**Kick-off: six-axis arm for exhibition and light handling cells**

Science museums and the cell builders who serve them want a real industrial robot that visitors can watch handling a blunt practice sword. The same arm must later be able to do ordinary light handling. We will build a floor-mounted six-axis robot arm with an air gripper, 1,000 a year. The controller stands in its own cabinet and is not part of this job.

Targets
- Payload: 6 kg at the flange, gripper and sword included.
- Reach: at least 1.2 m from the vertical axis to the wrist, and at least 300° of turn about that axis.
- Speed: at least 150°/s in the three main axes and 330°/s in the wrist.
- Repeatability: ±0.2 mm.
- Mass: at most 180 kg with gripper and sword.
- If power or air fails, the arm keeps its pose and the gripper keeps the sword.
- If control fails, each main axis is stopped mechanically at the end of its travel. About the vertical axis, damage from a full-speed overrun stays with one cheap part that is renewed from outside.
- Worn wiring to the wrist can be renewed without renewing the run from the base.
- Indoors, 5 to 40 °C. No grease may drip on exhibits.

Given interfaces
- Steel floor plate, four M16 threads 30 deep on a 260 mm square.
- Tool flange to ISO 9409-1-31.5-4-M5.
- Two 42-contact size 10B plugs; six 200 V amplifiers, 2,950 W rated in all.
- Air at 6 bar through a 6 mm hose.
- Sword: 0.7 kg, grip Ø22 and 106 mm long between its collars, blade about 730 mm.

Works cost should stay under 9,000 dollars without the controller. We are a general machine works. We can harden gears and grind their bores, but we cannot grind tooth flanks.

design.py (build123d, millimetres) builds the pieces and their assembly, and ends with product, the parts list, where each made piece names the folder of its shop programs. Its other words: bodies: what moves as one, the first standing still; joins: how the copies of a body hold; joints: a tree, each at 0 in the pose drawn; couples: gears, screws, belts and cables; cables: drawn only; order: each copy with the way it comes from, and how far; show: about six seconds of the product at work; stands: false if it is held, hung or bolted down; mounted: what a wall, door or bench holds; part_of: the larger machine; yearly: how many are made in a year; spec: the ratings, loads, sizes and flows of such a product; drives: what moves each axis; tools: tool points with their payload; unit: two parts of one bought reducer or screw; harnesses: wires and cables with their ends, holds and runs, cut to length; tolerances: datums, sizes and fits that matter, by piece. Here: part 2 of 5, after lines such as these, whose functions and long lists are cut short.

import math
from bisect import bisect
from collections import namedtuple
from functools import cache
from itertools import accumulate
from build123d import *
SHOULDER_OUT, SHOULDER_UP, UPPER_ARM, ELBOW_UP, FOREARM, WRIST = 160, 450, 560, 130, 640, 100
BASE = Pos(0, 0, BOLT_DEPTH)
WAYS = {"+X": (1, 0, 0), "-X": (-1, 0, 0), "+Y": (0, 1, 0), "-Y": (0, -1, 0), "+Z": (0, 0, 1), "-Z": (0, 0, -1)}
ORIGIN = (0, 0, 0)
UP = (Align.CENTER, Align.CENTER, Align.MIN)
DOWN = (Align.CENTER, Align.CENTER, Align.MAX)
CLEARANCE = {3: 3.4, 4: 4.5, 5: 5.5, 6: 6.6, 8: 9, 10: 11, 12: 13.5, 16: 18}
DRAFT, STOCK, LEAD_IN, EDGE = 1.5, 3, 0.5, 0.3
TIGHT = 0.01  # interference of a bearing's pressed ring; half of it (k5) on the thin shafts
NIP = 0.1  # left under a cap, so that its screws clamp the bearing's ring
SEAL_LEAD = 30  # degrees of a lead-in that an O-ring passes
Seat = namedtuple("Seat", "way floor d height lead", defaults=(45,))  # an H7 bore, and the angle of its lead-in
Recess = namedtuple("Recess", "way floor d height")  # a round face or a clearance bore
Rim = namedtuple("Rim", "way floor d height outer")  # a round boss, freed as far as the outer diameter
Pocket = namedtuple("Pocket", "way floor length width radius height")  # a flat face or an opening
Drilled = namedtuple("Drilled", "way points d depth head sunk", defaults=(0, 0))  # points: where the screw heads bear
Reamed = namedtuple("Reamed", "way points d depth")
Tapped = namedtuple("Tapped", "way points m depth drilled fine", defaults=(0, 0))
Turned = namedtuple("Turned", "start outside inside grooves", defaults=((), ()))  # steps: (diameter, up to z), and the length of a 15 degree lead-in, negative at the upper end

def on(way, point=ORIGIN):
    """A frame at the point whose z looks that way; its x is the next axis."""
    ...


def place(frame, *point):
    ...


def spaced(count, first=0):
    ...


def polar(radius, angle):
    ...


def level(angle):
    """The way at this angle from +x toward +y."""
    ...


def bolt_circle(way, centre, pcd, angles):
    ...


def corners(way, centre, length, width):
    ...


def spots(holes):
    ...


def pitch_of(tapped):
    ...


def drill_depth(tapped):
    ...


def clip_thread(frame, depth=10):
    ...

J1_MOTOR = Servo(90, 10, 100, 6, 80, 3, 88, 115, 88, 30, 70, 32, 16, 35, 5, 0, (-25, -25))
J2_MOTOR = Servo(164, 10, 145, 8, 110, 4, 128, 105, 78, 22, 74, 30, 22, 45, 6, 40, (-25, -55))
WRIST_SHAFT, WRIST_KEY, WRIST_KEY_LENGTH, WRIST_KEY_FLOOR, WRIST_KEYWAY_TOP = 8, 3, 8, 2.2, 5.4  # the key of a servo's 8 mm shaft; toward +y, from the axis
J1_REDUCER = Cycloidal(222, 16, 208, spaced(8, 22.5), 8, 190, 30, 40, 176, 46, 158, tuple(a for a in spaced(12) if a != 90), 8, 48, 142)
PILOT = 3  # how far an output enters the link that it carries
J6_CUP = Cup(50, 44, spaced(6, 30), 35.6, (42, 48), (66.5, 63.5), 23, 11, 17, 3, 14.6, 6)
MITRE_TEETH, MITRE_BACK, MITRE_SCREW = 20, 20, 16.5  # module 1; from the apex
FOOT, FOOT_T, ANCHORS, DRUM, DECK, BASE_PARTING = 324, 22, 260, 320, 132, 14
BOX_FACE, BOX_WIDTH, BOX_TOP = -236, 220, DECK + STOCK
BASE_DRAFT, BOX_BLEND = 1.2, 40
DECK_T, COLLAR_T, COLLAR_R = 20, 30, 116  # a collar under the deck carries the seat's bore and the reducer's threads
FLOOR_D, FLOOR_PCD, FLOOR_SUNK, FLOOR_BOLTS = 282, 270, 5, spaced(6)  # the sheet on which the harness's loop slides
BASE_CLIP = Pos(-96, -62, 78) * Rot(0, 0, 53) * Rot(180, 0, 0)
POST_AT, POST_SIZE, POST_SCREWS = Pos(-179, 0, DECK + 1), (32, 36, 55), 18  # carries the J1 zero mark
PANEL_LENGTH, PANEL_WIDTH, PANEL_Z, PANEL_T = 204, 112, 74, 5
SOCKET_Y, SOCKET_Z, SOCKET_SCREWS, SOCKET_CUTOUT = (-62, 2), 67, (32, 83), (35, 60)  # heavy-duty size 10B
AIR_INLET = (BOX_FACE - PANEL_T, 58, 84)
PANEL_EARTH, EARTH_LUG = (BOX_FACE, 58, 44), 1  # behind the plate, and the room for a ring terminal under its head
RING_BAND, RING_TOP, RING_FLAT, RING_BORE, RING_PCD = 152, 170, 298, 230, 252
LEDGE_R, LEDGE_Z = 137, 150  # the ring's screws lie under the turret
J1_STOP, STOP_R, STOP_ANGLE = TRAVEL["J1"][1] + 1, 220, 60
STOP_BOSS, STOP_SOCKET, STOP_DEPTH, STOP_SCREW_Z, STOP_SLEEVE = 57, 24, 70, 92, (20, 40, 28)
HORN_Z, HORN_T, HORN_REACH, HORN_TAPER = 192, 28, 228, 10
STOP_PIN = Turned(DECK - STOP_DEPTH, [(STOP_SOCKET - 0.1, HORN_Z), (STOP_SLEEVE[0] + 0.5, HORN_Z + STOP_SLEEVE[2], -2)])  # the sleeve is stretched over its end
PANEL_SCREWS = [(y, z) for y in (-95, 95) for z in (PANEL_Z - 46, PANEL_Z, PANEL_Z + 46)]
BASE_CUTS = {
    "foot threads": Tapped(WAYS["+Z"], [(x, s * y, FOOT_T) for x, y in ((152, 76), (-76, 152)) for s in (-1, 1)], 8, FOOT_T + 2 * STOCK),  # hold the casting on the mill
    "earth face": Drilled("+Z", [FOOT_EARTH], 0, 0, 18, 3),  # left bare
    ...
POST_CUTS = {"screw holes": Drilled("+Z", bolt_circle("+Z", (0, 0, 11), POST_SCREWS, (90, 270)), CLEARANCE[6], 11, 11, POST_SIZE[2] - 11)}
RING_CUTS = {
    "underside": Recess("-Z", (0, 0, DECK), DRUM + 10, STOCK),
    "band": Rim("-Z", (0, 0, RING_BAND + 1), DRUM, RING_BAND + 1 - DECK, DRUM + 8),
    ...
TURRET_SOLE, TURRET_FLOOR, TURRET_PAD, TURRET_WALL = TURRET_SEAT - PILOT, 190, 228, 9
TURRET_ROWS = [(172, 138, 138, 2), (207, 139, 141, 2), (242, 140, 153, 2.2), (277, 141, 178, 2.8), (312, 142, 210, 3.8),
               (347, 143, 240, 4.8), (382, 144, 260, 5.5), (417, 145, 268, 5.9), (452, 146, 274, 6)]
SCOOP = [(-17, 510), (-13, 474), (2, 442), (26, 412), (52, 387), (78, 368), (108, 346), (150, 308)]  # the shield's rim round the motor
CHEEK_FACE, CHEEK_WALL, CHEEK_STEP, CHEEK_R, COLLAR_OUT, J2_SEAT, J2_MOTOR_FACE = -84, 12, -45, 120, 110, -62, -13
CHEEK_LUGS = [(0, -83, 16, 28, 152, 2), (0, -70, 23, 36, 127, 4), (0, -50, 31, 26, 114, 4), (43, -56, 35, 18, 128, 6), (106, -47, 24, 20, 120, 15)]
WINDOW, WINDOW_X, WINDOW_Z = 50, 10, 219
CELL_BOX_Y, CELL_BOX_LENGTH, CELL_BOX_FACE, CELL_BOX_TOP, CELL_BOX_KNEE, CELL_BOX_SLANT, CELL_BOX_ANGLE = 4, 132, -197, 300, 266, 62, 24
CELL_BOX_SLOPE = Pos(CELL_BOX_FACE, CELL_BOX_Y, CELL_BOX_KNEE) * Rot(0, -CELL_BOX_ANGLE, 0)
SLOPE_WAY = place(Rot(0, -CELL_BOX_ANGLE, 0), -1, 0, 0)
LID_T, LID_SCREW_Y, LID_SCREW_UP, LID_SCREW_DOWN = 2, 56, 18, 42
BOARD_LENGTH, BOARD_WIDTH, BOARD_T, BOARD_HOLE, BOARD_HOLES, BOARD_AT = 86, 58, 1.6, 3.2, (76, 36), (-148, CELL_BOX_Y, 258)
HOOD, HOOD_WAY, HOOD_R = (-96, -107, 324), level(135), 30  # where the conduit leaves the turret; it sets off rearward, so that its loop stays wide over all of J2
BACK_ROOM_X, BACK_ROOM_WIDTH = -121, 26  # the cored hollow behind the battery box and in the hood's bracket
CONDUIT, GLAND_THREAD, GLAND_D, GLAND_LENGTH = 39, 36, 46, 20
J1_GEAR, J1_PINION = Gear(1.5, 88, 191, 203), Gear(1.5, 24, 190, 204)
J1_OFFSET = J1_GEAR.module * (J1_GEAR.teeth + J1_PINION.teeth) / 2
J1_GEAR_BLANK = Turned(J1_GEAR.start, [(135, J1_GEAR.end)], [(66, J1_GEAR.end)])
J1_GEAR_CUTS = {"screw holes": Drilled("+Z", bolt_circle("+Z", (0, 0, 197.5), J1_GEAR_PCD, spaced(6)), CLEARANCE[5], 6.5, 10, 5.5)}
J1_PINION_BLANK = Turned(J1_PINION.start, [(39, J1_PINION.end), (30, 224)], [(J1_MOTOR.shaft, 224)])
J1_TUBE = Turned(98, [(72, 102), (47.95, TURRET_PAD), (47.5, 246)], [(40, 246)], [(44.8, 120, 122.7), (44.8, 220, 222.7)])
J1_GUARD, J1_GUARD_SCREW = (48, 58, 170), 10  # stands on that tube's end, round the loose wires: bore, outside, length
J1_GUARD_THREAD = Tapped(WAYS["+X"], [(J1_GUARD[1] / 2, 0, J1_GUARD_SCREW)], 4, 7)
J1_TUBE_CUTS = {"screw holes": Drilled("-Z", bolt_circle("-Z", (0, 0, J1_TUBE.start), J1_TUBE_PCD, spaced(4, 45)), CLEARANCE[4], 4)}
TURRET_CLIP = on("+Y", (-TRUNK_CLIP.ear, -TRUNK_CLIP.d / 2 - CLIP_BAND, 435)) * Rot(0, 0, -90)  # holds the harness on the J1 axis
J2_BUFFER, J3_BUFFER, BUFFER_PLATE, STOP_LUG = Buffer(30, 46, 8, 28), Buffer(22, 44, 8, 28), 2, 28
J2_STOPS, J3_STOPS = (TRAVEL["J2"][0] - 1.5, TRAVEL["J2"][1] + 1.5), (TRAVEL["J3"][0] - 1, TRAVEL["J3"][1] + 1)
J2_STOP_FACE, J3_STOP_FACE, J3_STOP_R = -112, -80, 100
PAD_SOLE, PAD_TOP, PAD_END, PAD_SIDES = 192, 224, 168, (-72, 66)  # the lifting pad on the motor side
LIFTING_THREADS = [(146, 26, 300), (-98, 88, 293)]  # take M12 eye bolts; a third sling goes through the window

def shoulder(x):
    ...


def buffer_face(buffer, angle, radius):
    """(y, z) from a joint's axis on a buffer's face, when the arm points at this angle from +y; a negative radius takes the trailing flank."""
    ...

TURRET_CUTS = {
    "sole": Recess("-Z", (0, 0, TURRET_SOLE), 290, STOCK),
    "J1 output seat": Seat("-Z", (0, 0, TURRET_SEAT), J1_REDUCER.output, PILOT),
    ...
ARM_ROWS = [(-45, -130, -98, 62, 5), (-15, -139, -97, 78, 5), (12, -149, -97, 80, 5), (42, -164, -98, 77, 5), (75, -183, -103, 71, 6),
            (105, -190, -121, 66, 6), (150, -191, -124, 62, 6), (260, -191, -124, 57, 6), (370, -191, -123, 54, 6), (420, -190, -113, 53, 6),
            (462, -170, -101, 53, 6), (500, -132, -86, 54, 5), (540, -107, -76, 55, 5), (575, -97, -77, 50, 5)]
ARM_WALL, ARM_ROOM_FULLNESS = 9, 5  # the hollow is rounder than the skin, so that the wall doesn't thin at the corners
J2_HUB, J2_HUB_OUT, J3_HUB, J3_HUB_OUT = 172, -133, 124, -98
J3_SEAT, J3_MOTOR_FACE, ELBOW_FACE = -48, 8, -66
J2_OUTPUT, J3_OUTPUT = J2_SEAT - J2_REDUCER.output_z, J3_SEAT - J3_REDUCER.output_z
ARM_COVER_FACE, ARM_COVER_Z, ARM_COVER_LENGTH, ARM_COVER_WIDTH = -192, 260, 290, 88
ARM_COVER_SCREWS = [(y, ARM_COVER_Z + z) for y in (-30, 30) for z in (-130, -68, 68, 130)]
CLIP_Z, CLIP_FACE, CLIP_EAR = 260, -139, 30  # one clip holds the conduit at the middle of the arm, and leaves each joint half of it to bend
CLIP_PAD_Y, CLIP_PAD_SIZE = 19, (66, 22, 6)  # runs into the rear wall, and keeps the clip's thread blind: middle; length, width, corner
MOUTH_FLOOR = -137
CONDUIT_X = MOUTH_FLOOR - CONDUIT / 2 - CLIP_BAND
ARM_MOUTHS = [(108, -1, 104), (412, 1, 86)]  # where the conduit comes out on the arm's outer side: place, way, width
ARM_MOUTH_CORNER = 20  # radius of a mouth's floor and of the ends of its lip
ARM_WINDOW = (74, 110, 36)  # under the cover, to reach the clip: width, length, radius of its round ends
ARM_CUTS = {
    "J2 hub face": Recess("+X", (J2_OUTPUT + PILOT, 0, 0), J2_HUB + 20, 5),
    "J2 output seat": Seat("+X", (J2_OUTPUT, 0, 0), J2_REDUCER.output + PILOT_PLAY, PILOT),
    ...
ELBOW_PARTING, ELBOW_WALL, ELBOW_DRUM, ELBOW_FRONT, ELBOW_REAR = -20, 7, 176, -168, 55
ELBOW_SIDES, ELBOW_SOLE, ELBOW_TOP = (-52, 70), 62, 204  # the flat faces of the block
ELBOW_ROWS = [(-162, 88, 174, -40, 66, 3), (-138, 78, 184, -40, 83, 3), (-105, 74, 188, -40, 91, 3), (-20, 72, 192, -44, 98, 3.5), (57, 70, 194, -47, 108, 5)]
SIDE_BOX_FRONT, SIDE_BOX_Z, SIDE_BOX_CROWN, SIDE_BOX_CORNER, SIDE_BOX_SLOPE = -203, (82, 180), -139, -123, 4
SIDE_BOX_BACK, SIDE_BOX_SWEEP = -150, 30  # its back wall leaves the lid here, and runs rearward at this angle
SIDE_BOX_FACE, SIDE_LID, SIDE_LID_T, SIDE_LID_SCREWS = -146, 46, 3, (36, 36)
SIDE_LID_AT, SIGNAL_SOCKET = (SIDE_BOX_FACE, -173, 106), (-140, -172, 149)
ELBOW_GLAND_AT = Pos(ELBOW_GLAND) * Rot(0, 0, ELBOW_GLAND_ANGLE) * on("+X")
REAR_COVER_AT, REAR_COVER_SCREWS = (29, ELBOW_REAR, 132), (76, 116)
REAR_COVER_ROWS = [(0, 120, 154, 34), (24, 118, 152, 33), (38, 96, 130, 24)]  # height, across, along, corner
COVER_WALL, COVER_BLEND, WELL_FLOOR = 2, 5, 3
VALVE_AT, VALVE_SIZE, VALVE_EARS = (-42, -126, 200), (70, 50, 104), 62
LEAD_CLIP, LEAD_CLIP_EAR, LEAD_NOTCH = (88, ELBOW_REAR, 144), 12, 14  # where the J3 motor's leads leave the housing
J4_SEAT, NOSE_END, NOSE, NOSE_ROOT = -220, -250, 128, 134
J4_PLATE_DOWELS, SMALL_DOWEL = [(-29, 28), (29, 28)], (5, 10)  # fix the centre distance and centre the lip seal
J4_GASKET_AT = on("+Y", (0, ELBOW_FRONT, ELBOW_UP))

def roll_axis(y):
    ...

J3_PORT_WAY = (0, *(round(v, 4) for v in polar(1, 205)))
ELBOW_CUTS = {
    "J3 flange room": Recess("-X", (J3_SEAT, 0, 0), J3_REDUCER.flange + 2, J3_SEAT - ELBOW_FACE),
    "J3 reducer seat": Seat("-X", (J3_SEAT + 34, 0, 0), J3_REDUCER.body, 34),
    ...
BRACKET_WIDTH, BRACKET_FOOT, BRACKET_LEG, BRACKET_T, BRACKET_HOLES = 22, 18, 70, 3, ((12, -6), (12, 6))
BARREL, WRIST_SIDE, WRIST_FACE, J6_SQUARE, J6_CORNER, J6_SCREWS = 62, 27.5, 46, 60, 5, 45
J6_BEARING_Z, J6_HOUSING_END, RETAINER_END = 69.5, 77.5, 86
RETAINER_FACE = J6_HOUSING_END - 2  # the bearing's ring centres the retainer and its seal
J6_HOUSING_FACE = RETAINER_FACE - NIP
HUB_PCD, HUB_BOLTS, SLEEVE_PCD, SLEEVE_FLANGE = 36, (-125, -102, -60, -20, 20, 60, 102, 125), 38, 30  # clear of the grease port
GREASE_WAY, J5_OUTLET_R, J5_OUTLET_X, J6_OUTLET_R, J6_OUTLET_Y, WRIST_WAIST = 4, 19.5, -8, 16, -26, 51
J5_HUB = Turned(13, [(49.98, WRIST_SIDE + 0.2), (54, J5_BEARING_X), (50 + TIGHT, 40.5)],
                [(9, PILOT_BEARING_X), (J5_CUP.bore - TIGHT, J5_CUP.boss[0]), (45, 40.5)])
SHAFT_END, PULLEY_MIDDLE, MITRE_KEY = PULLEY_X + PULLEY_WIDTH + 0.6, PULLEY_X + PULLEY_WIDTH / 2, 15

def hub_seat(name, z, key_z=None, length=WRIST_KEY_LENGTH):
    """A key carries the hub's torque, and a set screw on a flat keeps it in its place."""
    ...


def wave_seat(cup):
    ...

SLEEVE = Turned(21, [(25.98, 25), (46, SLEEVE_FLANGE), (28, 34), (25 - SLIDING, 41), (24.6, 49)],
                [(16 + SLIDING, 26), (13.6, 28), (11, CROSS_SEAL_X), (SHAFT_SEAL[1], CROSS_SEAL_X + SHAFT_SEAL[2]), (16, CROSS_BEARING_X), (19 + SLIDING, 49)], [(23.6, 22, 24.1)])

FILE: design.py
J6_SHAFT_CUTS = hub_seat("gear", MITRE_SCREW, MITRE_KEY) | wave_seat(J6_CUP)
CUP_SEAT = Turned(64, [(10.98, J6_CUP.boss[0]), (30, J6_BEARING_Z), (7.98, 72)])
CUP_SEAT_CUTS = {"screw holes": Drilled("+Z", bolt_circle("+Z", (0, 0, J6_BEARING_Z), J6_CUP.boss_pcd, spaced(6)), CLEARANCE[3], 3)}
# Tool flange to ISO 9409-1-31.5-4-M5
FLANGE_PCD, FLANGE_D, FLANGE_RECESS = 31.5, 40, 20
FLANGE = Turned(J6_BEARING_Z + NIP, [(25 + TIGHT, J6_HOUSING_END), (30, 87), (FLANGE_D, WRIST)], [(8, WRIST - 5), (FLANGE_RECESS, WRIST)])
FLANGE_CUTS = {
    "tool threads": Tapped("+Z", bolt_circle("+Z", (0, 0, WRIST), FLANGE_PCD, spaced(4, 45)), 5, 8.5, 10.5),
    "dowel": Reamed("+Z", bolt_circle("+Z", (0, 0, WRIST), FLANGE_PCD, (0,)), 5, 6),
    "cup threads": Tapped("-Z", bolt_circle("-Z", (0, 0, FLANGE.start), J6_CUP.boss_pcd, spaced(6)), 3, 7.5),
}
WRIST_PORT = (-7, 2, 31.5)  # greases the mitre gears
WRIST_VENT = (0, BARREL / 2 + 1, 0)  # lets air and old grease out of the mitre room
WRIST_BODY_CUTS = {
    "J5 side": Pocket("-X", (-WRIST_SIDE, -9, 0), 110, 90, 25, 2),
    "hub seat": Seat("-X", (-J5_HUB.start, 0, 0), 50, WRIST_SIDE - J5_HUB.start),
    "gear room": Seat("-X", (26, 0, 0), 26, 26 + J5_HUB.start),
    "hub threads": Tapped("-X", bolt_circle("-X", (-J5_HUB.start, 0, 0), HUB_PCD, HUB_BOLTS), 3, 8),
    "J5 grease way": Drilled("-X", [(-J5_HUB.start, J5_OUTLET_R, 0)], GREASE_WAY, J5_HUB.start + J5_OUTLET_X + 1),
    "J6 side": Pocket("+X", (WRIST_SIDE, -9, 0), 110, 90, 25, 2),
    "sleeve recess": Recess("+X", (25, 0, 0), 47, WRIST_SIDE - 25),
    "sleeve seat": Seat("+X", (SLEEVE.start, 0, 0), 26, 25 - SLEEVE.start, SEAL_LEAD),
    "sleeve threads": Tapped("+X", bolt_circle("+X", (25, 0, 0), SLEEVE_PCD, spaced(4, 45)), 3, 8.5),
    "front face": Pocket("-Y", (0, -WRIST_FACE, 0), 90, 90, 25, STOCK),
    "spline seat": Seat("-Y", (0, -38, 0), J6_CUP.od, WRIST_FACE - 38),
    "cartridge seat": Seat("-Y", (0, -5, 0), 23, 33),
    "spline threads": Tapped("-Y", bolt_circle("-Y", (0, -38, 0), J6_CUP.pcd, J6_CUP.bolts), 3, 7.5),
    "housing threads": Tapped("-Y", corners("-Y", (0, -WRIST_FACE, 0), J6_SCREWS, J6_SCREWS), 4, 11.5, 13),
    "J6 grease way": Drilled("-Y", [(0, -38, -J6_OUTLET_R)], GREASE_WAY, 38 + J6_OUTLET_Y + 1),
    "plug face": Pocket("+Z", (12, -5, WRIST_PORT[2]), 58, 32, 8, 2),
    "mark face": Pocket("+Z", (-22, -9, WRIST_PORT[2]), 36, 24, 8, 2),  # its step is the J5 zero mark
    "grease port": Tapped("+Z", [WRIST_PORT], 5, 8, 20),
    "grease vent": Tapped(WAYS["+Y"], [WRIST_VENT], 5, 8, 21),
    "J5 grease outlet": Tapped(WAYS["+Y"], [(J5_OUTLET_X, WRIST_VENT[1], 0)], 5, 8, 15),
    "J6 grease outlet": Tapped(WAYS["-Z"], [(0, J6_OUTLET_Y, -WRIST_WAIST / 2)], 5, 7.5, 10),
}
J6_HOUSING_CUTS = {
    "bearing seat": Seat("+Z", (0, 0, J6_BEARING_Z), 41, J6_HOUSING_FACE - J6_BEARING_Z),
    "cup room": Recess("+Z", (0, 0, 51), 37.5, J6_BEARING_Z - 51),
    "screw holes": Drilled("+Z", corners("+Z", (0, 0, J6_HOUSING_FACE), J6_SCREWS, J6_SCREWS), CLEARANCE[4], J6_HOUSING_FACE - WRIST_FACE),
    "spline seat": Seat("-Z", (0, 0, 52), J6_CUP.od, 52 - WRIST_FACE),
    "grease port": Tapped(WAYS["+X"], [(J6_SQUARE / 2, 0, 56.5)], 6, 10, 13),
}
RETAINER_CUTS = {
    "seal seat": Seat("+Z", (0, 0, RETAINER_END - 7), 40, 7),
    "ring seat": Seat("-Z", (0, 0, J6_HOUSING_END), 41, J6_HOUSING_END - RETAINER_FACE),
    "bore": Recess("+Z", (0, 0, J6_HOUSING_END - 0.5), 36, 2),
    "screw holes": Drilled("+Z", corners("+Z", (0, 0, RETAINER_END), J6_SCREWS, J6_SCREWS), CLEARANCE[4], RETAINER_END - RETAINER_FACE),
}

# ---------------------------------------------------------------- tool: z is measured from the flange
ADAPTER_BOSS, ADAPTER_END, GRIPPER_SIZE, GRIPPER_SCREWS = 9, 18, (66, 44), (54, 34)
GRIPPER_DOWELS = bolt_circle("+Z", (0, 0, ADAPTER_END), GRIPPER_SCREWS[0], spaced(2))
RAIL_START, RAIL_END, RAIL_LENGTH, FINGER_X, FINGER_STROKE = 95, 107, 118, 37, 10  # each finger has 2 more, inward, when its jaw meets the hilt
JAW_START, JAW_LENGTH, JAW_BACK, JAW_GAP, JAW_LEAD, JAW_SCREWS_Z = 122, 102, 19, 4, 3, (128, 140)
HILT_Z, HILT_D, HILT_LENGTH, POMMEL_END, BLADE_START, BLADE_END = 170, 22, 106, -88, 118, 850
TASSEL_CORD, TASSEL_LENGTH = 64, 128
HOSE_BRACKET, HOSE_BRACKET_TIP = on("-Y", (0, -GRIPPER_SIZE[1] / 2, 0)), (44, -36)  # leads the hoses up the gripper's back, so that they wrap round the slim flange
HOSE_BRACKET_HOLES = [((ADAPTER_BOSS + ADAPTER_END) / 2, y) for y in (0, 20)]
HOSE_BRACKET_THREAD = clip_thread(Pos(*HOSE_BRACKET_TIP, BRACKET_T), BRACKET_T + 2)
TOOL_CLIP = HOSE_BRACKET * Pos(*HOSE_BRACKET_TIP, BRACKET_T) * Rot(0, 0, -90)
ADAPTER_CUTS = {
    "screw holes": Drilled("+Z", bolt_circle("+Z", (0, 0, 12.8), FLANGE_PCD, spaced(4, 45)), CLEARANCE[5], 12.8, 9, ADAPTER_END - 12.8),
    "spigot": Rim("-Z", ORIGIN, FLANGE_RECESS - 0.02, 4, 86),
    "boss": Rim("-Z", (0, 0, ADAPTER_BOSS), FLANGE_D, ADAPTER_BOSS, 86),
    "dowel slot": Pocket("-Z", (0, FLANGE_PCD / 2, 6), 5.05, 6, 2, 6),  # the spigot centres; the dowel only sets the angle
    "gripper threads": Tapped("+Z", corners("+Z", (0, 0, ADAPTER_END), *GRIPPER_SCREWS), 4, ADAPTER_END - ADAPTER_BOSS + 1.5),
    "gripper dowels": Reamed("+Z", GRIPPER_DOWELS, SMALL_DOWEL[0], 6),
    "bracket threads": Tapped("-Y", [place(HOSE_BRACKET, *at, 0) for at in HOSE_BRACKET_HOLES], 4, 9),
}
JAW_CUTS = {"finger threads": Tapped("+X", [(FINGER_X, 0, z) for z in JAW_SCREWS_Z], 6, 13)}


# ---------------------------------------------------------------- modelling helpers
def outline(plane, points):
    """A closed sketch through the points; a third number rounds that corner."""
    with BuildSketch(plane) as sketch:
        with BuildLine():
            Polyline(*[p[:2] for p in points], close=True)
        make_face()
        for p in points:
            if len(p) > 2:
                fillet(sketch.vertices().sort_by_distance((*p[:2], 0))[0], p[2])
    return sketch.sketch


def panel(way, centre, length, width, radius):
    with BuildSketch(Plane(on(way, centre))) as sketch:
        if width == 2 * radius:
            SlotOverall(length, width)
        else:
            RectangleRounded(length, width, radius)
    return sketch.sketch


def disc(way, centre, d):
    with BuildSketch(Plane(on(way, centre))) as sketch:
        Circle(d / 2)
    return sketch.sketch


def spun(way, centre, points, mode=Mode.ADD):
    """Revolves (radius, height) points about that way."""
    frame = Plane(on(way, centre))
    revolve(outline(Plane(frame.origin, frame.x_dir, -frame.y_dir), points), Axis(centre, frame.z_dir), mode=mode)


def rod(way, start, d, length, mode=Mode.ADD):
    with Locations(on(way, start)):
        Cylinder(d / 2, length, align=UP, mode=mode)


def stepped(start, steps, side):
    """(radius, z) along the outside (side 1) or the bore (side -1) of a turned piece, with its edges broken."""
    points, low = [], start
    for k, (d, high, *lead) in enumerate(steps):
        before, after = (side * (d - steps[j][0]) / 2 if 0 <= j < len(steps) else 1 for j in (k - 1, k + 1))
        first, last = (min(EDGE, max(drop, 0)) for drop in (before, after))
        ends = [(first, first), (last, last)]
        for length in lead:
            ends[length < 0] = min(abs(length) * math.tan(math.radians(15)), after if length < 0 else before), abs(length)
        (drop, rise), (end_drop, fall) = ends
        points += [(d / 2 - side * drop, low), (d / 2, low + rise), (d / 2, high - fall), (d / 2 - side * end_drop, high)]
        low = high
    return list(dict.fromkeys((round(r, 4), round(z, 4)) for r, z in points))


def turn(piece):
    bore = stepped(piece.start, piece.inside, -1) or [(0, piece.start), (0, piece.outside[-1][1])]
    spun("+Z", ORIGIN, stepped(piece.start, piece.outside, 1) + bore[::-1])
    for d, low, high in piece.grooves:
        spun("+Z", ORIGIN, [(d / 2, low), (d / 2 + 5, low), (d / 2 + 5, high), (d / 2, high)], Mode.SUBTRACT)


def cut(*features):
    """Takes seats, faces and holes out of the part that is being built."""
    for f in features:
        if isinstance(f, Seat):
            r, lead = f.d / 2, LEAD_IN / math.tan(math.radians(f.lead))
            spun(f.way, f.floor, [(0, 0), (r, 0), (r, f.height - lead), (r + LEAD_IN, f.height), (0, f.height)], Mode.SUBTRACT)
        elif isinstance(f, Recess):
            rod(f.way, f.floor, f.d, f.height, Mode.SUBTRACT)
        elif isinstance(f, Rim):
            spun(f.way, f.floor, [(f.d / 2, 0), (f.outer / 2, 0), (f.outer / 2, f.height), (f.d / 2, f.height)], Mode.SUBTRACT)
        elif isinstance(f, Pocket):
            extrude(panel(f.way, f.floor, f.length, f.width, f.radius), f.height, mode=Mode.SUBTRACT)
        else:
            with Locations(*spots(f)):
                if isinstance(f, Tapped):
                    Cylinder(f.m / 2, f.depth, align=DOWN, mode=Mode.SUBTRACT)
                    Cylinder((f.m - pitch_of(f)) / 2, drill_depth(f), align=DOWN, mode=Mode.SUBTRACT)
                elif f.d:
                    Cylinder(f.d / 2, f.depth, align=DOWN, mode=Mode.SUBTRACT)
                if isinstance(f, Drilled) and f.head:
                    Cylinder(f.head / 2, f.sunk, align=UP, mode=Mode.SUBTRACT)


def flank(module, teeth, backlash):
    """(radius, half the tooth's angle) at the root, the pitch circle and the tip of a 20 degree involute."""
    pitch = module * teeth / 2
    base = pitch * math.cos(math.radians(20))
    involute = lambda r: math.tan(a := math.acos(min(base / r, 1))) - a
    half = (math.pi * module / 2 - backlash) / (2 * pitch) + involute(pitch)
    return [(r, math.degrees(half - involute(r))) for r in (pitch - 1.25 * module, pitch, pitch + module)]


BACKLASH = 0.08  # allows for the hardening, since the shop can grind bores but no flanks


def tooth_gaps(gear):
    side = [(r, 180 / gear.teeth - a) for r, a in flank(gear.module, gear.teeth, BACKLASH)]
    left, right = ([polar(r, s * a) for r, a in side] for s in (1, -1))
    with BuildSketch() as gap:
        with BuildLine():
            ThreePointArc(*left)
            Polyline(left[2], (side[2][0] + gear.module, 0), right[2])
            ThreePointArc(*right)
            Line(left[0], right[0])
        make_face()
    with BuildSketch(Plane.XY.offset(gear.start)) as gaps:
        with PolarLocations(0, gear.teeth, 180 / gear.teeth):
            add(gap.sketch)
    return gaps.sketch


def keyway(motor, start, length):
    """A hub's keyway to DIN 6885, toward +x."""
    with Locations((0, 0, start)):
        Box(keyway_top(motor), motor.key, length, align=(Align.MIN, Align.CENTER, Align.MIN), mode=Mode.SUBTRACT)


def wrist_keyway():
    Box(WRIST_KEY, WRIST_KEYWAY_TOP, 400, align=(Align.CENTER, Align.MIN, Align.CENTER), mode=Mode.SUBTRACT)


def keyway_top(motor):
    return motor.shaft / 2 + motor.key / 2 - 0.2


def section(x, y0, y1, z0, z1, above, below, mid):
    """A full, rounded outline across X whose halves lean in from the parting at mid."""
    y, half, edges = (y0 + y1) / 2, (y1 - y0) / 2, []
    for high, power in ((z1 - mid, above), (z0 - mid, below)):
        lean = math.tan(math.radians(DRAFT)) * abs(high)
        turns = [k * math.pi / 400 for k in range(401)]
        rise = [abs(math.sin(t)) ** (2 / power) if 0 < k < 400 else 0 for k, t in enumerate(turns)]
        fine = [Vector(x, y + (half - lean * r) * math.copysign(abs(math.cos(t)) ** (2 / power), math.cos(t)), mid + high * r) for t, r in zip(turns, rise)]
        run = [0, *accumulate((b - a).length for a, b in zip(fine, fine[1:]))]
        marks = [(bisect(run, s := run[-1] * k / 16) - 1, s) for k in range(1, 16)]
        points = [fine[0], *(fine[i] + (fine[i + 1] - fine[i]) * ((s - run[i]) / (run[i + 1] - run[i])) for i, s in marks), fine[-1]]
        ways = [Vector(0, -lean, way * high).normalized() * (run[-1] / 16) for way in (1, -1)]
        edges.append(Edge.make_spline(points, ways, parameters=list(range(17)), scale=False))
    return Wire(edges)


def sculpted(rows, plane, count=24):
    """A smooth body along the plane's x through the rows, lofted at even steps so that it doesn't bulge."""
    steps = [b[0] - a[0] for a, b in zip(rows, rows[1:])]
    rates = [[(v - u) / h for u, v in zip(a, b)] for a, b, h in zip(rows, rows[1:], steps)]
    slopes = [rates[0], *([2 * p * q / (p + q) if p * q > 0 else 0 for p, q in zip(a, b)] for a, b in zip(rates, rates[1:])), rates[-1]]
    wires = []
    for i in range(count):
        s, k = i * sum(steps) / (count - 1), 0
        while k < len(steps) - 1 and s > steps[k]:
            s, k = s - steps[k], k + 1
        t, h = s / steps[k], steps[k]
        wires.append(plane * section(*[(1 + 2 * t) * (1 - t) ** 2 * a + t * (1 - t) ** 2 * h * p + t * t * (3 - 2 * t) * b + t * t * (t - 1) * h * q
                                       for a, b, p, q in zip(rows[k], rows[k + 1], slopes[k], slopes[k + 1])]))
    return Solid.make_loft(wires)


# ---------------------------------------------------------------- base
@cache
def base_skin():
    with BuildPart() as skin:
        with BuildSketch(Plane.XY.offset(BASE_PARTING)) as plan:
            Circle(DRUM / 2 + 0.7)
            RectangleRounded(5 - BOX_FACE, BOX_WIDTH + 3, 14, align=(Align.MAX, Align.CENTER))
            fillet(plan.vertices().filter_by_position(Axis.X, -DRUM / 2, 0), BOX_BLEND)
            with Locations(Rot(0, 0, STOP_ANGLE) * Pos(STOP_R / 2, 0)):  # boss of the stop pin
                SlotCenterToCenter(STOP_R, STOP_BOSS)
            fillet(plan.vertices().sort_by_distance((*polar(DRUM / 2, STOP_ANGLE), 0))[:2], 8)
        extrude(amount=BOX_TOP - BASE_PARTING, taper=BASE_DRAFT)
        fillet(skin.edges().group_by(Axis.Z)[-1], STOCK)
        for x, y, *size in ((-191, -55, 56, 54, 5), (-187, -85, 38, 40, 18)):  # field of the rating plate, and its scallop
            extrude(panel("-Z", (x, y, BOX_TOP), *size), 3, taper=10, mode=Mode.SUBTRACT)
        foot = panel("+Z", (0, 0, BASE_PARTING), FOOT, FOOT, 26)
        extrude(foot, FOOT_T - BASE_PARTING, taper=5)
        extrude(panel("-Z", (0, 0, BASE_PARTING), FOOT, FOOT, 26), BASE_PARTING + STOCK, taper=DRAFT)
    return skin.part


@cache
def base_room():
    with BuildPart() as room:
        bore, under = J1_REDUCER.body / 2 - STOCK, DECK - DECK_T
        extrude(panel("+X", (BOX_FACE + 12, 0, PANEL_Z), BOX_WIDTH - 20, 100, 10), 135)
        spun("+Z", ORIGIN, [(0, 0), (138, 0), (138, under), (150, under), (170, DECK), (0, DECK)], Mode.SUBTRACT)  # the deck keeps its thickness over the box's mouth
        spun("+Z", ORIGIN, [(0, -STOCK), (126, -STOCK), (126, FOOT_T, 4), (149, FOOT_T, 8), (147, under, 8), (COLLAR_R + 10, under), (COLLAR_R, DECK - COLLAR_T),
                            (bore, DECK - COLLAR_T), (bore, DECK + STOCK), (0, DECK + STOCK)])
        with Locations(BASE_CLIP):
            Cone(11, 9, under + 1 - BASE_CLIP.position.Z, align=DOWN, mode=Mode.SUBTRACT)  # boss of the harness's clip
        extrude(panel("+X", (BOX_FACE - 6, 0, PANEL_Z - 4), 174, 98, 8), 20)
    return room.part


def make_base():
    with BuildPart() as base:
        add(base_skin())
        add(base_room(), mode=Mode.SUBTRACT)
        cut(*BASE_CUTS.values())
    return base.part


def floor_blank():
    with BuildSketch() as blank:
        Circle(FLOOR_D / 2)
        with PolarLocations(FLOOR_PCD / 2, len(FLOOR_BOLTS)):
            Circle(CLEARANCE[4] / 2, mode=Mode.SUBTRACT)
    return blank.sketch


def make_base_floor():
    with BuildPart() as floor:
        extrude(floor_blank(), LID_T)
    return floor.part


def make_j1_stop_pin():
    return turned_piece(STOP_PIN)


def make_zero_post():
    with BuildPart() as post:
        Box(*POST_SIZE, align=UP)
        cut(*POST_CUTS.values())
    return post.part


def ring_casting():
    with BuildPart() as ring:
        spun("+Z", ORIGIN, [(RING_BORE / 2 - 1, DECK - STOCK), (DRUM / 2 + STOCK, DECK - STOCK), (DRUM / 2 + 2.2, RING_BAND - 3.6),
                            (RING_FLAT / 2 - 1.8, RING_TOP + STOCK), (LEDGE_R + 0.6, RING_TOP + STOCK), (LEDGE_R, LEDGE_Z, 3), (RING_BORE / 2 - 0.3, LEDGE_Z)])
    return ring.part


def make_ring():
    with BuildPart() as ring:
        add(ring_casting())
        cut(*RING_CUTS.values())
    return ring.part


PANEL_AT = BASE * on("-X", (BOX_FACE, 0, PANEL_Z))


def on_panel(points):
    return [(y, PANEL_Z - z, PANEL_T) for *_, y, z in points]


PANEL_CUTS = {
    "socket threads": Tapped(WAYS["+Z"], on_panel(p for y in SOCKET_Y for p in corners("-X", (0, y, SOCKET_Z), *SOCKET_SCREWS)), 4, PANEL_T + 2),
    "earth thread": Tapped(WAYS["+Z"], on_panel([PANEL_EARTH]), 4, PANEL_T + 2),
}


def connector_plate_blank():
    with BuildSketch() as blank:
        RectangleRounded(PANEL_LENGTH, PANEL_WIDTH, 5)
        with Locations(*[(y, PANEL_Z - SOCKET_Z) for y in SOCKET_Y]):
            RectangleRounded(*SOCKET_CUTOUT, 3, mode=Mode.SUBTRACT)
        with Locations(*[p[:2] for p in on_panel(PANEL_SCREWS)]):
            Circle(CLEARANCE[5] / 2, mode=Mode.SUBTRACT)
        with Locations(on_panel([AIR_INLET])[0][:2]):
            Circle(14.4 / 2, mode=Mode.SUBTRACT)
    return blank.sketch

def make_connector_plate():
    with BuildPart() as plate:
        extrude(connector_plate_blank(), PANEL_T)
        cut(*PANEL_CUTS.values())
    return plate.part


# ---------------------------------------------------------------- turret
def turret_shield(wall=0):
    """The drum, which flows forward and up into the shield under the shoulder."""
    wires = []
    for z, radius, reach, full in TURRET_ROWS:
        points = []
        for angle in spaced(36):
            x, y = polar(1, angle)
            power = 2 if y >= 0 else full if x < 0 else min(full, 2.4)
            size = (abs(x) ** power + abs(y) ** power) ** (-1 / power)
            forward = (min(reach, SHOULDER_OUT + COLLAR_OUT) if wall else reach) - wall * (1.35 if 150 < reach < 262 else 1)
            points.append(Vector(x * size * (radius - wall), y * size * (forward if y < 0 else radius - wall), z + wall / 9))
        wires.append(Wire([Edge.make_spline(points[9:] + points[:9], periodic=True, parameters=list(range(37)))]))
    return Solid.make_loft(wires)


def turret_front_view():
    top = SHOULDER_UP + CHEEK_R + 5
    with BuildSketch(Plane.XZ) as view:
        with BuildLine():
            FilletPolyline((-150, 160), (-150, 268), (CHEEK_FACE, 276), (CHEEK_FACE, top), radius=10)
            Polyline((CHEEK_FACE, top), (SCOOP[0][0], top), SCOOP[0])
            Spline(*SCOOP, tangents=((0, -1), (1, -1)))
            Polyline(SCOOP[-1], (PAD_END + 5, SCOOP[-1][1]), (PAD_END + 5, 160), (-150, 160))
        make_face()
    return view.sketch


def lifting_pad():
    """A shelf on the drum, and on it the post that takes an eye bolt."""
    (front, back), (x, y, top) = PAD_SIDES, LIFTING_THREADS[0]
    with BuildPart() as post:
        extrude(outline(Plane.YZ.offset(x - 30), [(-26, PAD_SOLE + 5), (-24, top - 26, 8), (y - 18, top, 8), (y + 20, top, 6), (y + 22, PAD_SOLE + 5)]), 48, dir=(1, 0, 0))
        fillet(post.faces().sort_by(Axis.X)[-1].edges().filter_by_position(Axis.Z, PAD_TOP, top), 4)
    with BuildPart() as pad:
        extrude(outline(Plane.XY.offset(PAD_SOLE), [(60, front - 8), (PAD_END, front, 6), (PAD_END, back, 6), (60, back + 8)]), PAD_TOP - PAD_SOLE)
        fillet(pad.faces().sort_by(Axis.Z)[-1].edges().filter_by_position(Axis.X, 70, PAD_END + 1), 3)
        add(post.part)
    return pad.part


def pad_blend():
    """The coves in which that shelf runs out into the drum."""
    front, back = PAD_SIDES
    with BuildPart() as blend:
        spun("+Z", ORIGIN, [(120, PAD_SOLE), (158, PAD_SOLE), (158, PAD_TOP), (139, PAD_TOP, 16), (139, PAD_TOP + 20), (120, PAD_TOP + 20)])
        extrude(outline(Plane.XY, [(60, -123), (126, front - 3, 40), (PAD_END, front + 3), (PAD_END, back - 3), (60, back - 3)]), 300, dir=(0, 0, 1), mode=Mode.INTERSECT)
    return blend.part


def j2_stops():
    """The buttress under the cheek and the block behind it, which the arm's buffers meet."""
    front, rear = ([(y - SHOULDER_OUT, z + SHOULDER_UP) for y, z in (buffer_face(J2_BUFFER, 90 + stop, r) for r in radii)]
                   for stop, radii in ((J2_STOPS[1], (122, 148)), (J2_STOPS[0], (-124, -156))))
    side = Plane.YZ.offset(J2_STOP_FACE)
    with BuildPart() as stops:
        extrude(outline(side, [*front, (-124, 244, 90), (-106, PAD_SOLE), (-60, PAD_SOLE), (-60, 290), (-140, 300, 30)]), CHEEK_FACE + 6 - J2_STOP_FACE, dir=(1, 0, 0))
        rim = stops.faces().sort_by(Axis.X)[0].edges()
        fillet(rim.sort_by_distance((J2_STOP_FACE, -124, 244))[0], 7)
        extrude(outline(side, [*rear, (rear[1][0], 398, 6), (rear[0][0], 388, 6)]), CHEEK_FACE + 6 - J2_STOP_FACE, dir=(1, 0, 0))
    return stops.part


def conduit_hood():
    """A cowl round the gland, on a bracket from the battery box."""
    with BuildPart() as hood:
        extrude(outline(Plane.YZ.offset(-94), [(-50, 296), (-112, 296), (-130, 278, 4), (-130, 250, 6), (-50, 206)]), 54, dir=(-1, 0, 0))
        fillet(hood.faces().sort_by(Axis.X)[0].edges().filter_by_position(Axis.Y, -120, -60), 3)
        spun(HOOD_WAY, HOOD, [(0, -56), (HOOD_R, -56, 20), (HOOD_R, GLAND_LENGTH + 2, 5), (0, GLAND_LENGTH + 2)])
    return hood.part


def bracket_room():
    """The hollow of the hood's bracket follows its outline, and goes on under the cowl as far as the cheek."""
    side, nose = Plane.YZ.offset(BACK_ROOM_X + BACK_ROOM_WIDTH / 2), [(-111, 283, 8), (-120, 274, 8), (-120, 256, 8)]
    with BuildPart() as room:
        extrude(outline(side, [(-30, 283), *nose, (-45, 214, 8), (-30, 214, 8)]), BACK_ROOM_WIDTH, dir=(-1, 0, 0))
        extrude(outline(side, [(-70, 283, 8), *nose, (-70, 228)]), CHEEK_FACE - side.origin.X, dir=(1, 0, 0))
        ends = room.faces().filter_by(Axis.X).sort_by(Axis.X)
        fillet(ends[0].edges() + ends[-1].edges(), 6)
    return room.part


@cache
def turret_room():
    with BuildPart() as room:
        add(turret_shield(TURRET_WALL))
        wall = CHEEK_FACE + CHEEK_WALL
        extrude(outline(Plane.XZ, [(-150, TURRET_FLOOR), (150, TURRET_FLOOR), (150, 470), (wall, 470), (wall, 265, 14), (-150, 258)]), 300, both=True, mode=Mode.INTERSECT)
    return room.part


def cell_box():
    foot = place(CELL_BOX_SLOPE, 0, 0, -CELL_BOX_SLANT - 2)
    knee = place(CELL_BOX_SLOPE, 0, 0, 2 / math.sin(math.radians(CELL_BOX_ANGLE)))
    with BuildPart() as box:
        side = [(-100, CELL_BOX_TOP), (knee[0], CELL_BOX_TOP), (knee[0], knee[2]), (foot[0], foot[2], 3), (-100, foot[2] - 4)]
        extrude(outline(Plane.XZ.offset(-CELL_BOX_Y), side), CELL_BOX_LENGTH / 2, both=True)
        fillet(box.edges().filter_by(Axis.X).group_by(Axis.Z)[-1], 6)
    return box.part


def stop_horn():
    """Each flank touches the stop's sleeve at one end of J1; inside the drum it goes on as a rib."""
    (x, y), lean = polar(STOP_R, 180 - J1_STOP), math.radians(HORN_TAPER)
    root, tip = ((r, y - STOP_SLEEVE[1] / 2 / math.cos(lean) + (x - r) * math.tan(lean), 4) for r in (126, HORN_REACH))
    frame = Plane.XY.rotated((0, 0, STOP_ANGLE + 90))
    with BuildPart() as horn:
        extrude(outline(frame.offset(HORN_Z), [(r, -half, corner) for r, half, corner in (root, tip)] + [tip, root]), HORN_T)
        extrude(outline(frame.offset(TURRET_FLOOR - 1), [(84, -6), (134, -8), (134, 8), (84, 6)]), HORN_Z + HORN_T - TURRET_FLOOR + 1)
    return horn.part


@cache
def turret_casting():
    with BuildPart() as turret:
        add(turret_shield())
        with Locations(shoulder(0)):  # at the top the shield runs into the collar round the motor
            with Locations((0, -COLLAR_OUT, 0)):
                Box(400, 500, 300, align=(Align.CENTER, Align.MIN, Align.MAX), mode=Mode.INTERSECT)
        back = [(-44, 470), (-44, 450), (50, 312, 40), (76, 300, 20), (98, 222, 15), (160, 222), (160, 470)]
        extrude(outline(Plane.YZ, back), 200, both=True, mode=Mode.SUBTRACT)
        add(lifting_pad())
        add(pad_blend())
        add(turret_room(), mode=Mode.SUBTRACT)
        # shoulder cheek, and the lip in which the shield's rim ends
        spun("+X", shoulder(0), [(0, CHEEK_FACE), (CHEEK_R, CHEEK_FACE), (CHEEK_R, CHEEK_STEP - 4, 6), (COLLAR_OUT, CHEEK_STEP + 4, 10), (COLLAR_OUT, SCOOP[0][0]), (0, SCOOP[0][0])])
        lip = [(x, -SHOULDER_OUT - r) for x, r in ((-20, COLLAR_OUT), (10, COLLAR_OUT), (10, COLLAR_OUT - TURRET_WALL), (-20, COLLAR_OUT - TURRET_WALL))]
        revolve(outline(Plane.XY.offset(SHOULDER_UP), lip), Axis(shoulder(0), WAYS["-X"]), 45)
        extrude(turret_front_view(), 300, both=True, mode=Mode.INTERSECT)
        rod("-X", shoulder(J2_MOTOR_FACE + STOCK), J2_MOTOR.flange + 4, 10)
        for angle, start, length, width, top, draft in CHEEK_LUGS:
            root = Pos(shoulder(start + length / 2)) * Rot(angle, 0, 0) * panel("+Z", (0, 0, COLLAR_OUT - 4), length, width, 5)
            extrude(root, top - COLLAR_OUT + 4, taper=draft)
        with BuildPart():
            add(cell_box())
            add(conduit_hood())
            add(j2_stops())
            add(turret_room(), mode=Mode.SUBTRACT)
        add(stop_horn())
        extrude(panel("-Y", place(TURRET_CLIP, 12, 0, 0), 18, 40, 5), 46)  # boss of the harness's clip
        rod("-Z", LIFTING_THREADS[1], 28, 80)
        spun("+X", shoulder(0), [(0, -140), (106, -140), (106, CHEEK_FACE), (100, CHEEK_FACE), (100, J2_SEAT - STOCK), (80, J2_SEAT - STOCK), (80, J2_SEAT + 26), (30, J2_SEAT + 26),
                                 (30, J2_MOTOR_FACE + STOCK), (88, J2_MOTOR_FACE + STOCK), (92, 150), (0, 150)], Mode.SUBTRACT)
        # gear room and motor pad
        spun("+Z", ORIGIN, [(0, 180), (92, 180), (89, TURRET_PAD, 10), (0, TURRET_PAD)])
        extrude(panel("+Z", (0, J1_OFFSET, 180), 94, 94, 16), TURRET_PAD + STOCK - 180)
        spun("+Z", ORIGIN, [(0, 170), (67, 170), (66, 202), (21, 202), (21, 240), (0, 240)], Mode.SUBTRACT)
        extrude(panel("-Y", (WINDOW_X, -110, WINDOW_Z), WINDOW, WINDOW, 6), 70, mode=Mode.SUBTRACT)
        spun(HOOD_WAY, HOOD, [(0, -60), (15, -60), (15, 0), (GLAND_D / 2 + 1, 0), (GLAND_D / 2 + 1, 30), (0, 30)], Mode.SUBTRACT)
        add(bracket_room(), mode=Mode.SUBTRACT)
        extrude(panel("+Z", (BACK_ROOM_X, CELL_BOX_Y, 250), BACK_ROOM_WIDTH, CELL_BOX_LENGTH - 18, 8), CELL_BOX_TOP - 258, mode=Mode.SUBTRACT)  # hollow behind the battery box
        extrude(panel("-X", (-142, CELL_BOX_Y, 255), 98, 74, 8), 70, mode=Mode.SUBTRACT)
        extrude(panel("-X", (-115, CELL_BOX_Y, 230), 40, 20, 8), 30, mode=Mode.SUBTRACT)  # way of the battery wires
        for point in TURRET_CUTS["board bosses"].points:
            rod("+X", (point[0] - 2, *point[1:]), 9, 12)
    return turret.part


def make_turret():
    with BuildPart() as turret:
        add(turret_casting())
        cut(*TURRET_CUTS.values())
    return turret.part


LID_WIDTH, LID_RISE, LID_HOLE = CELL_BOX_LENGTH - 4, CELL_BOX_TOP - CELL_BOX_KNEE - 3, 6


def make_battery_lid():
    """The origin is the knee of the box that it closes."""
    slope, knee = Rot(0, -CELL_BOX_ANGLE, 0), LID_T * math.tan(math.radians(CELL_BOX_ANGLE / 2))
    inner, outer = (place(slope, x, 0, -CELL_BOX_SLANT)[::2] for x in (0, -LID_T))
    with BuildPart() as lid:
        extrude(outline(Plane.XZ, [(0, LID_RISE), (-LID_T, LID_RISE), (-LID_T, -knee, 2 * LID_T), outer, inner, (0, 0, LID_T)]), LID_WIDTH / 2, both=True)
        cut(Drilled("-X", [(-LID_T, s * LID_SCREW_Y, LID_SCREW_UP) for s in (-1, 1)], LID_HOLE, LID_T),
            Drilled(SLOPE_WAY, [place(slope, -LID_T - 1, s * LID_SCREW_Y, -LID_SCREW_DOWN) for s in (-1, 1)], LID_HOLE, LID_T + 2))
    return lid.part


CELLS_Y, HOLDER_PEG = (-18.5, -0.5), (23.24, -6)


def make_battery_board():
    with BuildPart() as board:
        Box(BOARD_LENGTH, BOARD_WIDTH, BOARD_T, align=UP)
        with GridLocations(*BOARD_HOLES, 2, 2):
            Hole(BOARD_HOLE / 2)
        with Locations(*[(s * HOLDER_PEG[0], y + s * HOLDER_PEG[1]) for y in CELLS_Y for s in (-1, 1)]):
            Hole(2.64 / 2)
    return board.part


def turned_piece(blank, cuts=None, gear=None):
    with BuildPart() as piece:
        turn(blank)
        cut(*(cuts or {}).values())
        if gear:
            extrude(tooth_gaps(gear), gear.end - gear.start, dir=(0, 0, 1), mode=Mode.SUBTRACT)
    return piece.part


def make_j1_gear():
    return turned_piece(J1_GEAR_BLANK, J1_GEAR_CUTS, J1_GEAR)


def make_j1_pinion():
    with BuildPart() as pinion:
        add(turned_piece(J1_PINION_BLANK, gear=J1_PINION))
        keyway(J1_MOTOR, J1_PINION.start, 40)
    return pinion.part


def make_j1_tube():
    return turned_piece(J1_TUBE, J1_TUBE_CUTS)


def make_j1_guard():
    with BuildPart() as guard:
        add(make_washer(*J1_GUARD))
        cut(J1_GUARD_THREAD)
    return guard.part


# ---------------------------------------------------------------- upper arm
ALONG_ARM = Plane(ORIGIN, x_dir=(0, 0, 1), z_dir=(0, 1, 0))


def drafted(plane, points, half, mode=Mode.ADD):
    """A lug or pad that stands across the parting."""
    extrude(outline(plane, points), half, both=True, taper=2, mode=mode)


def arm_hub(z, d, out, face):
    with BuildPart() as hub:
        spun("+X", (0, 0, z), [(0, out - 0.5), (d / 2, out - 0.5, 9), (d / 2, face + 1), (0, face + 1)])
        drafted(Plane.XZ, [(out, z - d), (face, z - d), (face, z + d), (out, z + d)], d / 2 + 1, Mode.INTERSECT)
    return hub.part


@cache
def arm_skin():
    with BuildPart() as skin:
        add(sculpted([(z, x0, x1, -y, y, n, n, 0) for z, x0, x1, y, n in ARM_ROWS], ALONG_ARM, 32))
        for z, d, out, face in ((0, J2_HUB, J2_HUB_OUT, J2_OUTPUT + PILOT), (UPPER_ARM, J3_HUB, J3_HUB_OUT, J3_OUTPUT + PILOT)):
            add(arm_hub(z, d, out - 2, face + 5))
        top, bottom = ARM_COVER_Z + ARM_COVER_LENGTH / 2 + 3, ARM_COVER_Z - ARM_COVER_LENGTH / 2 - 3
        drafted(Plane.XZ, [(ARM_COVER_FACE - 3.5, bottom), (-170, bottom), (-170, top), (ARM_COVER_FACE - 3.5, top)], ARM_COVER_WIDTH / 2)
        drafted(Plane.XZ, [(-130, 126), (-89, 126), (-89, 176), (-130, 176)], STOP_LUG / 2)  # J2 stop lug
        spun("+X", (0, 0, 106), [(0, -130), (15, -130), (15, -94, 3), (0, -93)])  # round boss under it
        drafted(Plane.XZ, [(-125, 428), (-68.5, 428), (-68.5, 479), (-71, 481), (-71, 505), (-110, 505)], STOP_LUG / 2)  # J3 stop lug
        drafted(Plane.XZ, [(-110, 488), (-81, 488), (-81, 508), (-110, 508)], 64)  # J3 zero marks
        drafted(Plane.XZ, [(-131, -88), (-98, -88), (-98, -50), (-131, -50)], 44)  # J2 zero pad
    return skin.part


def arm_mouth(z, way, width):
    """A wide trough in which the conduit swings; the wall that bridges it ends in a round lip."""
    with BuildPart() as mouth:
        side = [(MOUTH_FLOOR, -24), (-180, -24), (-180, 0, 10), (-205, 0), (-205, 140), (MOUTH_FLOOR, 140)]
        extrude(outline(Plane.XZ, [(x, z + way * along, *corner) for x, along, *corner in side]), width / 2, both=True)
        fillet(mouth.edges().filter_by(Axis.Z).group_by(Axis.X)[-1], ARM_MOUTH_CORNER)
        fillet(mouth.edges().filter_by(Axis.Z).filter_by_position(Axis.X, -181, -179), ARM_MOUTH_CORNER)
    return mouth.part


@cache
def arm_room():
    with BuildPart() as room:
        add(sculpted([(z, x0 + ARM_WALL, x1 - ARM_WALL, ARM_WALL - y, y - ARM_WALL, ARM_ROOM_FULLNESS, ARM_ROOM_FULLNESS, 0)
                      for z, x0, x1, y, n in ARM_ROWS[5:10]], ALONG_ARM, 12))
        extrude(panel("+Z", (CONDUIT_X - 0.5, 0, -30), 46, 58, 16), 560)  # way of the conduit
        for z, way, width in ARM_MOUTHS:
            add(arm_mouth(z, way, width))
        extrude(panel("-X", (-175, 0, CLIP_Z), *ARM_WINDOW), 30)
        extrude(panel("+X", (CLIP_FACE, CLIP_PAD_Y, CLIP_Z), *CLIP_PAD_SIZE), 12, mode=Mode.SUBTRACT)
    return room.part


def make_upper_arm():
    with BuildPart() as arm:
        add(arm_skin())
        add(arm_room(), mode=Mode.SUBTRACT)
        cut(*ARM_CUTS.values())
    return arm.part


def arm_cover_blank():
    with BuildSketch() as blank:
        RectangleRounded(ARM_COVER_WIDTH - 2, ARM_COVER_LENGTH, 8)
        with Locations(*[(y, z - ARM_COVER_Z) for y, z in ARM_COVER_SCREWS]):
            Circle(CLEARANCE[4] / 2, mode=Mode.SUBTRACT)
    return blank.sketch


def make_arm_cover():
    with BuildPart() as cover:
        extrude(arm_cover_blank(), LID_T)
    return cover.part


# ---------------------------------------------------------------- elbow
ALONG_ELBOW = Plane(ORIGIN, x_dir=(0, 1, 0), z_dir=(1, 0, 0))


def elbow_block(wall=0):
    """The flat-sided body, drafted both ways from the parting."""
    front, rear = (ELBOW_FRONT + 20, ELBOW_REAR - 12) if wall else (ELBOW_FRONT - STOCK, ELBOW_REAR + STOCK)
    side = [(front, ELBOW_SOLE + wall), (-40, ELBOW_SOLE - 5 + wall), (rear, ELBOW_SOLE + 7 + wall), (rear, ELBOW_TOP - 7 - wall), (front, ELBOW_TOP - 1.5 * wall)]
    with BuildPart() as block:
        for x in ELBOW_SIDES:
            extrude(outline(Plane.YZ.offset(ELBOW_PARTING), side), x - ELBOW_PARTING - math.copysign(wall, x), taper=DRAFT)
        faces = block.faces().sort_by(Axis.X)
        fillet((faces[0].edges() + faces[-1].edges()).filter_by_position(Axis.Y, front + 10, rear - 10), 4)
    return block.part


def side_box(wall=0):
    """Crowned on its outer side; its underside falls, and its back wall sweeps rearward, toward the block."""
    (low, high), inner = SIDE_BOX_Z, ELBOW_SIDES[0] + 12
    fall, rise = (math.tan(math.radians(angle)) * (inner - SIDE_BOX_CORNER) for angle in (SIDE_BOX_SLOPE, DRAFT))
    with BuildPart() as box:
        with BuildSketch(Plane.XZ.offset(-SIDE_BOX_FRONT + 5)) as view:
            with BuildLine():
                crown = ThreePointArc((SIDE_BOX_CORNER + wall / 2, high - wall), (SIDE_BOX_CROWN + wall, (low + high) / 2), (SIDE_BOX_CORNER + wall / 2, low + wall))
                Polyline(crown @ 1, (inner, low + wall - fall), (inner, high - wall + rise), crown @ 0)
            make_face()
            fillet(view.vertices().group_by(Axis.X)[0], 8)
        extrude(amount=130, dir=(0, 1, 0))
        split(bisect_by=Plane(SIDE_BOX_SKIN).offset(-wall), keep=Keep.BOTTOM)
        split(bisect_by=Plane(on(level(90 + SIDE_BOX_SWEEP), (SIDE_BOX_FACE, SIDE_BOX_BACK, 0))).offset(-wall), keep=Keep.BOTTOM)
        ends = box.faces().filter_by(lambda face: abs(face.normal_at().Y) > 0.5)
        fillet(ends.edges().filter_by_position(Axis.X, SIDE_BOX_FACE, inner - 1), 5)
        rod("-Y", roll_axis(ELBOW_FRONT + (20 if wall else -STOCK)), NOSE_ROOT + 5 + 2 * wall, 60, Mode.SUBTRACT)  # it reaches forward beside the gear case
    return box.part


def j3_stop():
    """A raised sector beside the reducer, whose ends the arm's buffers meet."""
    ends = [buffer_face(J3_BUFFER, 270 + stop, r) for stop, r in ((J3_STOPS[0], -60), (J3_STOPS[0], -150), (J3_STOPS[1], 150), (J3_STOPS[1], 60))]
    with BuildPart() as stop:
        spun("+X", ORIGIN, [(78, J3_STOP_FACE), (J3_STOP_R, J3_STOP_FACE, 2), (J3_STOP_R + 1, ELBOW_SIDES[0] + 5), (77, ELBOW_SIDES[0] + 5)])
        extrude(outline(Plane.YZ.offset(ELBOW_SIDES[0] + 5), ends), 40, dir=(-1, 0, 0), mode=Mode.INTERSECT)
    return stop.part


SIDE_BOX_SKIN = Pos(ELBOW_SIDES[0], SIDE_BOX_FRONT) * Rot(0, 0, -DRAFT) * on("-Y")


@cache
def elbow_skin():
    r = ELBOW_DRUM / 2
    with BuildPart() as skin:
        add(elbow_block())
        add(sculpted([(*row, 8, ELBOW_PARTING) for row in ELBOW_ROWS], ALONG_ELBOW, 16))
        web = outline(Plane.YZ.offset(ELBOW_PARTING), [(0, 0), (0, 70), (-130, 70), (-130, ELBOW_SOLE), (-78, ELBOW_SOLE - 5, 30), (-r, 0)])
        for x in (ELBOW_SIDES[0], J3_MOTOR_FACE - 3):
            extrude(web, x - ELBOW_PARTING, taper=DRAFT)
        spun("+X", ORIGIN, [(0, ELBOW_FACE), (r - 0.5, ELBOW_FACE, 1), (r + 1, ELBOW_PARTING), (r, J3_MOTOR_FACE - 1, 2),
                            (r - 5, J3_MOTOR_FACE - 0.5), (r - 5.5, J3_MOTOR_FACE + STOCK), (0, J3_MOTOR_FACE + STOCK)])
        spun("+X", ORIGIN, [(0, J3_MOTOR_FACE + STOCK), (85, J3_MOTOR_FACE + STOCK), (88, 120), (0, 120)], Mode.SUBTRACT)  # room of the motor
        add(j3_stop())
        extrude(panel("-X", (ELBOW_PARTING, 0, -88), 24, 28, 4), 44, taper=DRAFT)  # J3 zero mark
        add(side_box())
        extrude(Pos(36, 0, 0) * panel("-X", SIDE_LID_AT, SIDE_LID + 2, SIDE_LID + 2, 5), 36 + STOCK, taper=DRAFT)
        extrude(Pos(14, 0, 0) * disc("-X", SIGNAL_SOCKET, 23), 14 + STOCK, taper=DRAFT)
        extrude(ELBOW_GLAND_AT * panel("-Z", (12, 0, 0), 78, 54, 27), 70, taper=-DRAFT)  # boss of the gland
        extrude(panel("-X", (ELBOW_PARTING, VALVE_AT[1], VALVE_AT[2] - 14), 80, 36, 4), 46, taper=DRAFT)  # pad of the valve
    return skin.part


@cache
def elbow_room():
    w = ELBOW_WALL
    with BuildPart() as room:
        add(sculpted([(y, z0 + w, z1 - w, x0 + w, x1 - w - 1, n, 6, ELBOW_PARTING) for y, z0, z1, x0, x1, n in ELBOW_ROWS], ALONG_ELBOW, 16))
        with Locations((0, (ELBOW_FRONT + 20 + ELBOW_REAR - 12) / 2, ELBOW_UP)):
            Box(300, ELBOW_REAR - 16 - ELBOW_FRONT - 24, 300, mode=Mode.INTERSECT)
        add(elbow_block(w))
        rod("+X", (-80, 0, 0), 188, 220, Mode.SUBTRACT)
        extrude(J4_GASKET_AT * Pos(0, 0, -STOCK) * j4_plate_outline(2.5), 30 + STOCK)
        extrude(panel("+Y", (REAR_COVER_AT[0], ELBOW_REAR - 20, 134), 84, 96, 16), 20 + STOCK)
        add(side_box(w))
        extrude(panel("+Z", (VALVE_AT[0], VALVE_AT[1], ELBOW_UP), 34, 34, 12), VALVE_AT[2] - 10 - ELBOW_UP)  # under the valve
        rod("+X", (SIDE_BOX_FACE - STOCK, *SIDE_LID_AT[1:]), 28, 40)
        extrude(ELBOW_GLAND_AT * disc("-Z", (0, 0, -14), 40), 60)
    return room.part


@cache
def elbow_bore():
    with BuildPart() as bore:
        spun("+X", ORIGIN, [(0, ELBOW_FACE - STOCK), (73, ELBOW_FACE - STOCK), (72, J3_SEAT - STOCK), (58, J3_SEAT - STOCK), (57, J3_SEAT + 31),
                            (30, J3_SEAT + 31), (30, J3_MOTOR_FACE + STOCK), (0, J3_MOTOR_FACE + STOCK)])
    return bore.part


J3_PORT = Tapped(J3_PORT_WAY, [(-5, *polar(ELBOW_DRUM / 2 + 0.6, 205))], 10, 11, 62, 1)


def make_elbow_housing():
    with BuildPart() as housing:
        add(elbow_skin())
        add(elbow_room(), mode=Mode.SUBTRACT)
        add(elbow_bore(), mode=Mode.SUBTRACT)
        cut(*ELBOW_CUTS.values(), J3_PORT)
    return housing.part


def screw_wells(points, height, wall):
    """Sunk screw seats of a moulded cover: their outside with a wall, their hollow without."""
    for x, y in points:
        floor = 0 if wall else WELL_FLOOR
        yield Solid.make_cone(4 + wall, 4 + wall + (height - floor) * math.tan(math.radians(1)), height - floor, Plane((x, y, floor)))


def cover_shell(skin, room, screws, height):
    with BuildPart() as hollow:
        add(room)
        add(list(screw_wells(screws, height, 0.6 * COVER_WALL)), mode=Mode.SUBTRACT)
    with BuildPart() as outside:
        add(skin)
        add(list(screw_wells(screws, height + 1, 0)), mode=Mode.SUBTRACT)
        cut(Drilled("+Z", [(x, y, WELL_FLOOR) for x, y in screws], CLEARANCE[4], WELL_FLOOR))
    return outside.part, hollow.part


def blend_steps(body, radius):
    """Rounds the knee and the crown of the lofted cover that is being built."""
    for rim in (2, -1):
        fillet(body.edges().group_by(Axis.Z)[rim], radius)


def rear_cover_body(wall):
    with BuildPart() as body:
        loft([panel("+Z", (0, 0, z - wall * k / 2), u - 2 * wall, v - 2 * wall, r - wall) for k, (z, u, v, r) in enumerate(REAR_COVER_ROWS)], ruled=True)
        blend_steps(body, COVER_BLEND - wall)
    return body.part


def rear_cover_shell():
    with BuildPart() as room:
        add(rear_cover_body(2.5))
        extrude(panel("+Z", (0, REAR_COVER_ROWS[0][2] / 2, 0), LEAD_NOTCH, 16, 1), LEAD_NOTCH - 2, taper=3)
    return cover_shell(rear_cover_body(0), room.part, [p[:2] for p in corners("+Z", ORIGIN, *REAR_COVER_SCREWS)], REAR_COVER_ROWS[-1][0])


def make_rear_cover():
    outside, hollow = rear_cover_shell()
    with BuildPart() as cover:
        add(outside)
        add(hollow, mode=Mode.SUBTRACT)
    return cover.part


def side_lid_blank():
    with BuildSketch() as blank:
        RectangleRounded(SIDE_LID, SIDE_LID, 4)
        with GridLocations(*SIDE_LID_SCREWS, 2, 2):
            Circle(CLEARANCE[4] / 2, mode=Mode.SUBTRACT)
    return blank.sketch


def make_side_lid():
    with BuildPart() as lid:
        extrude(side_lid_blank(), SIDE_LID_T)
    return lid.part
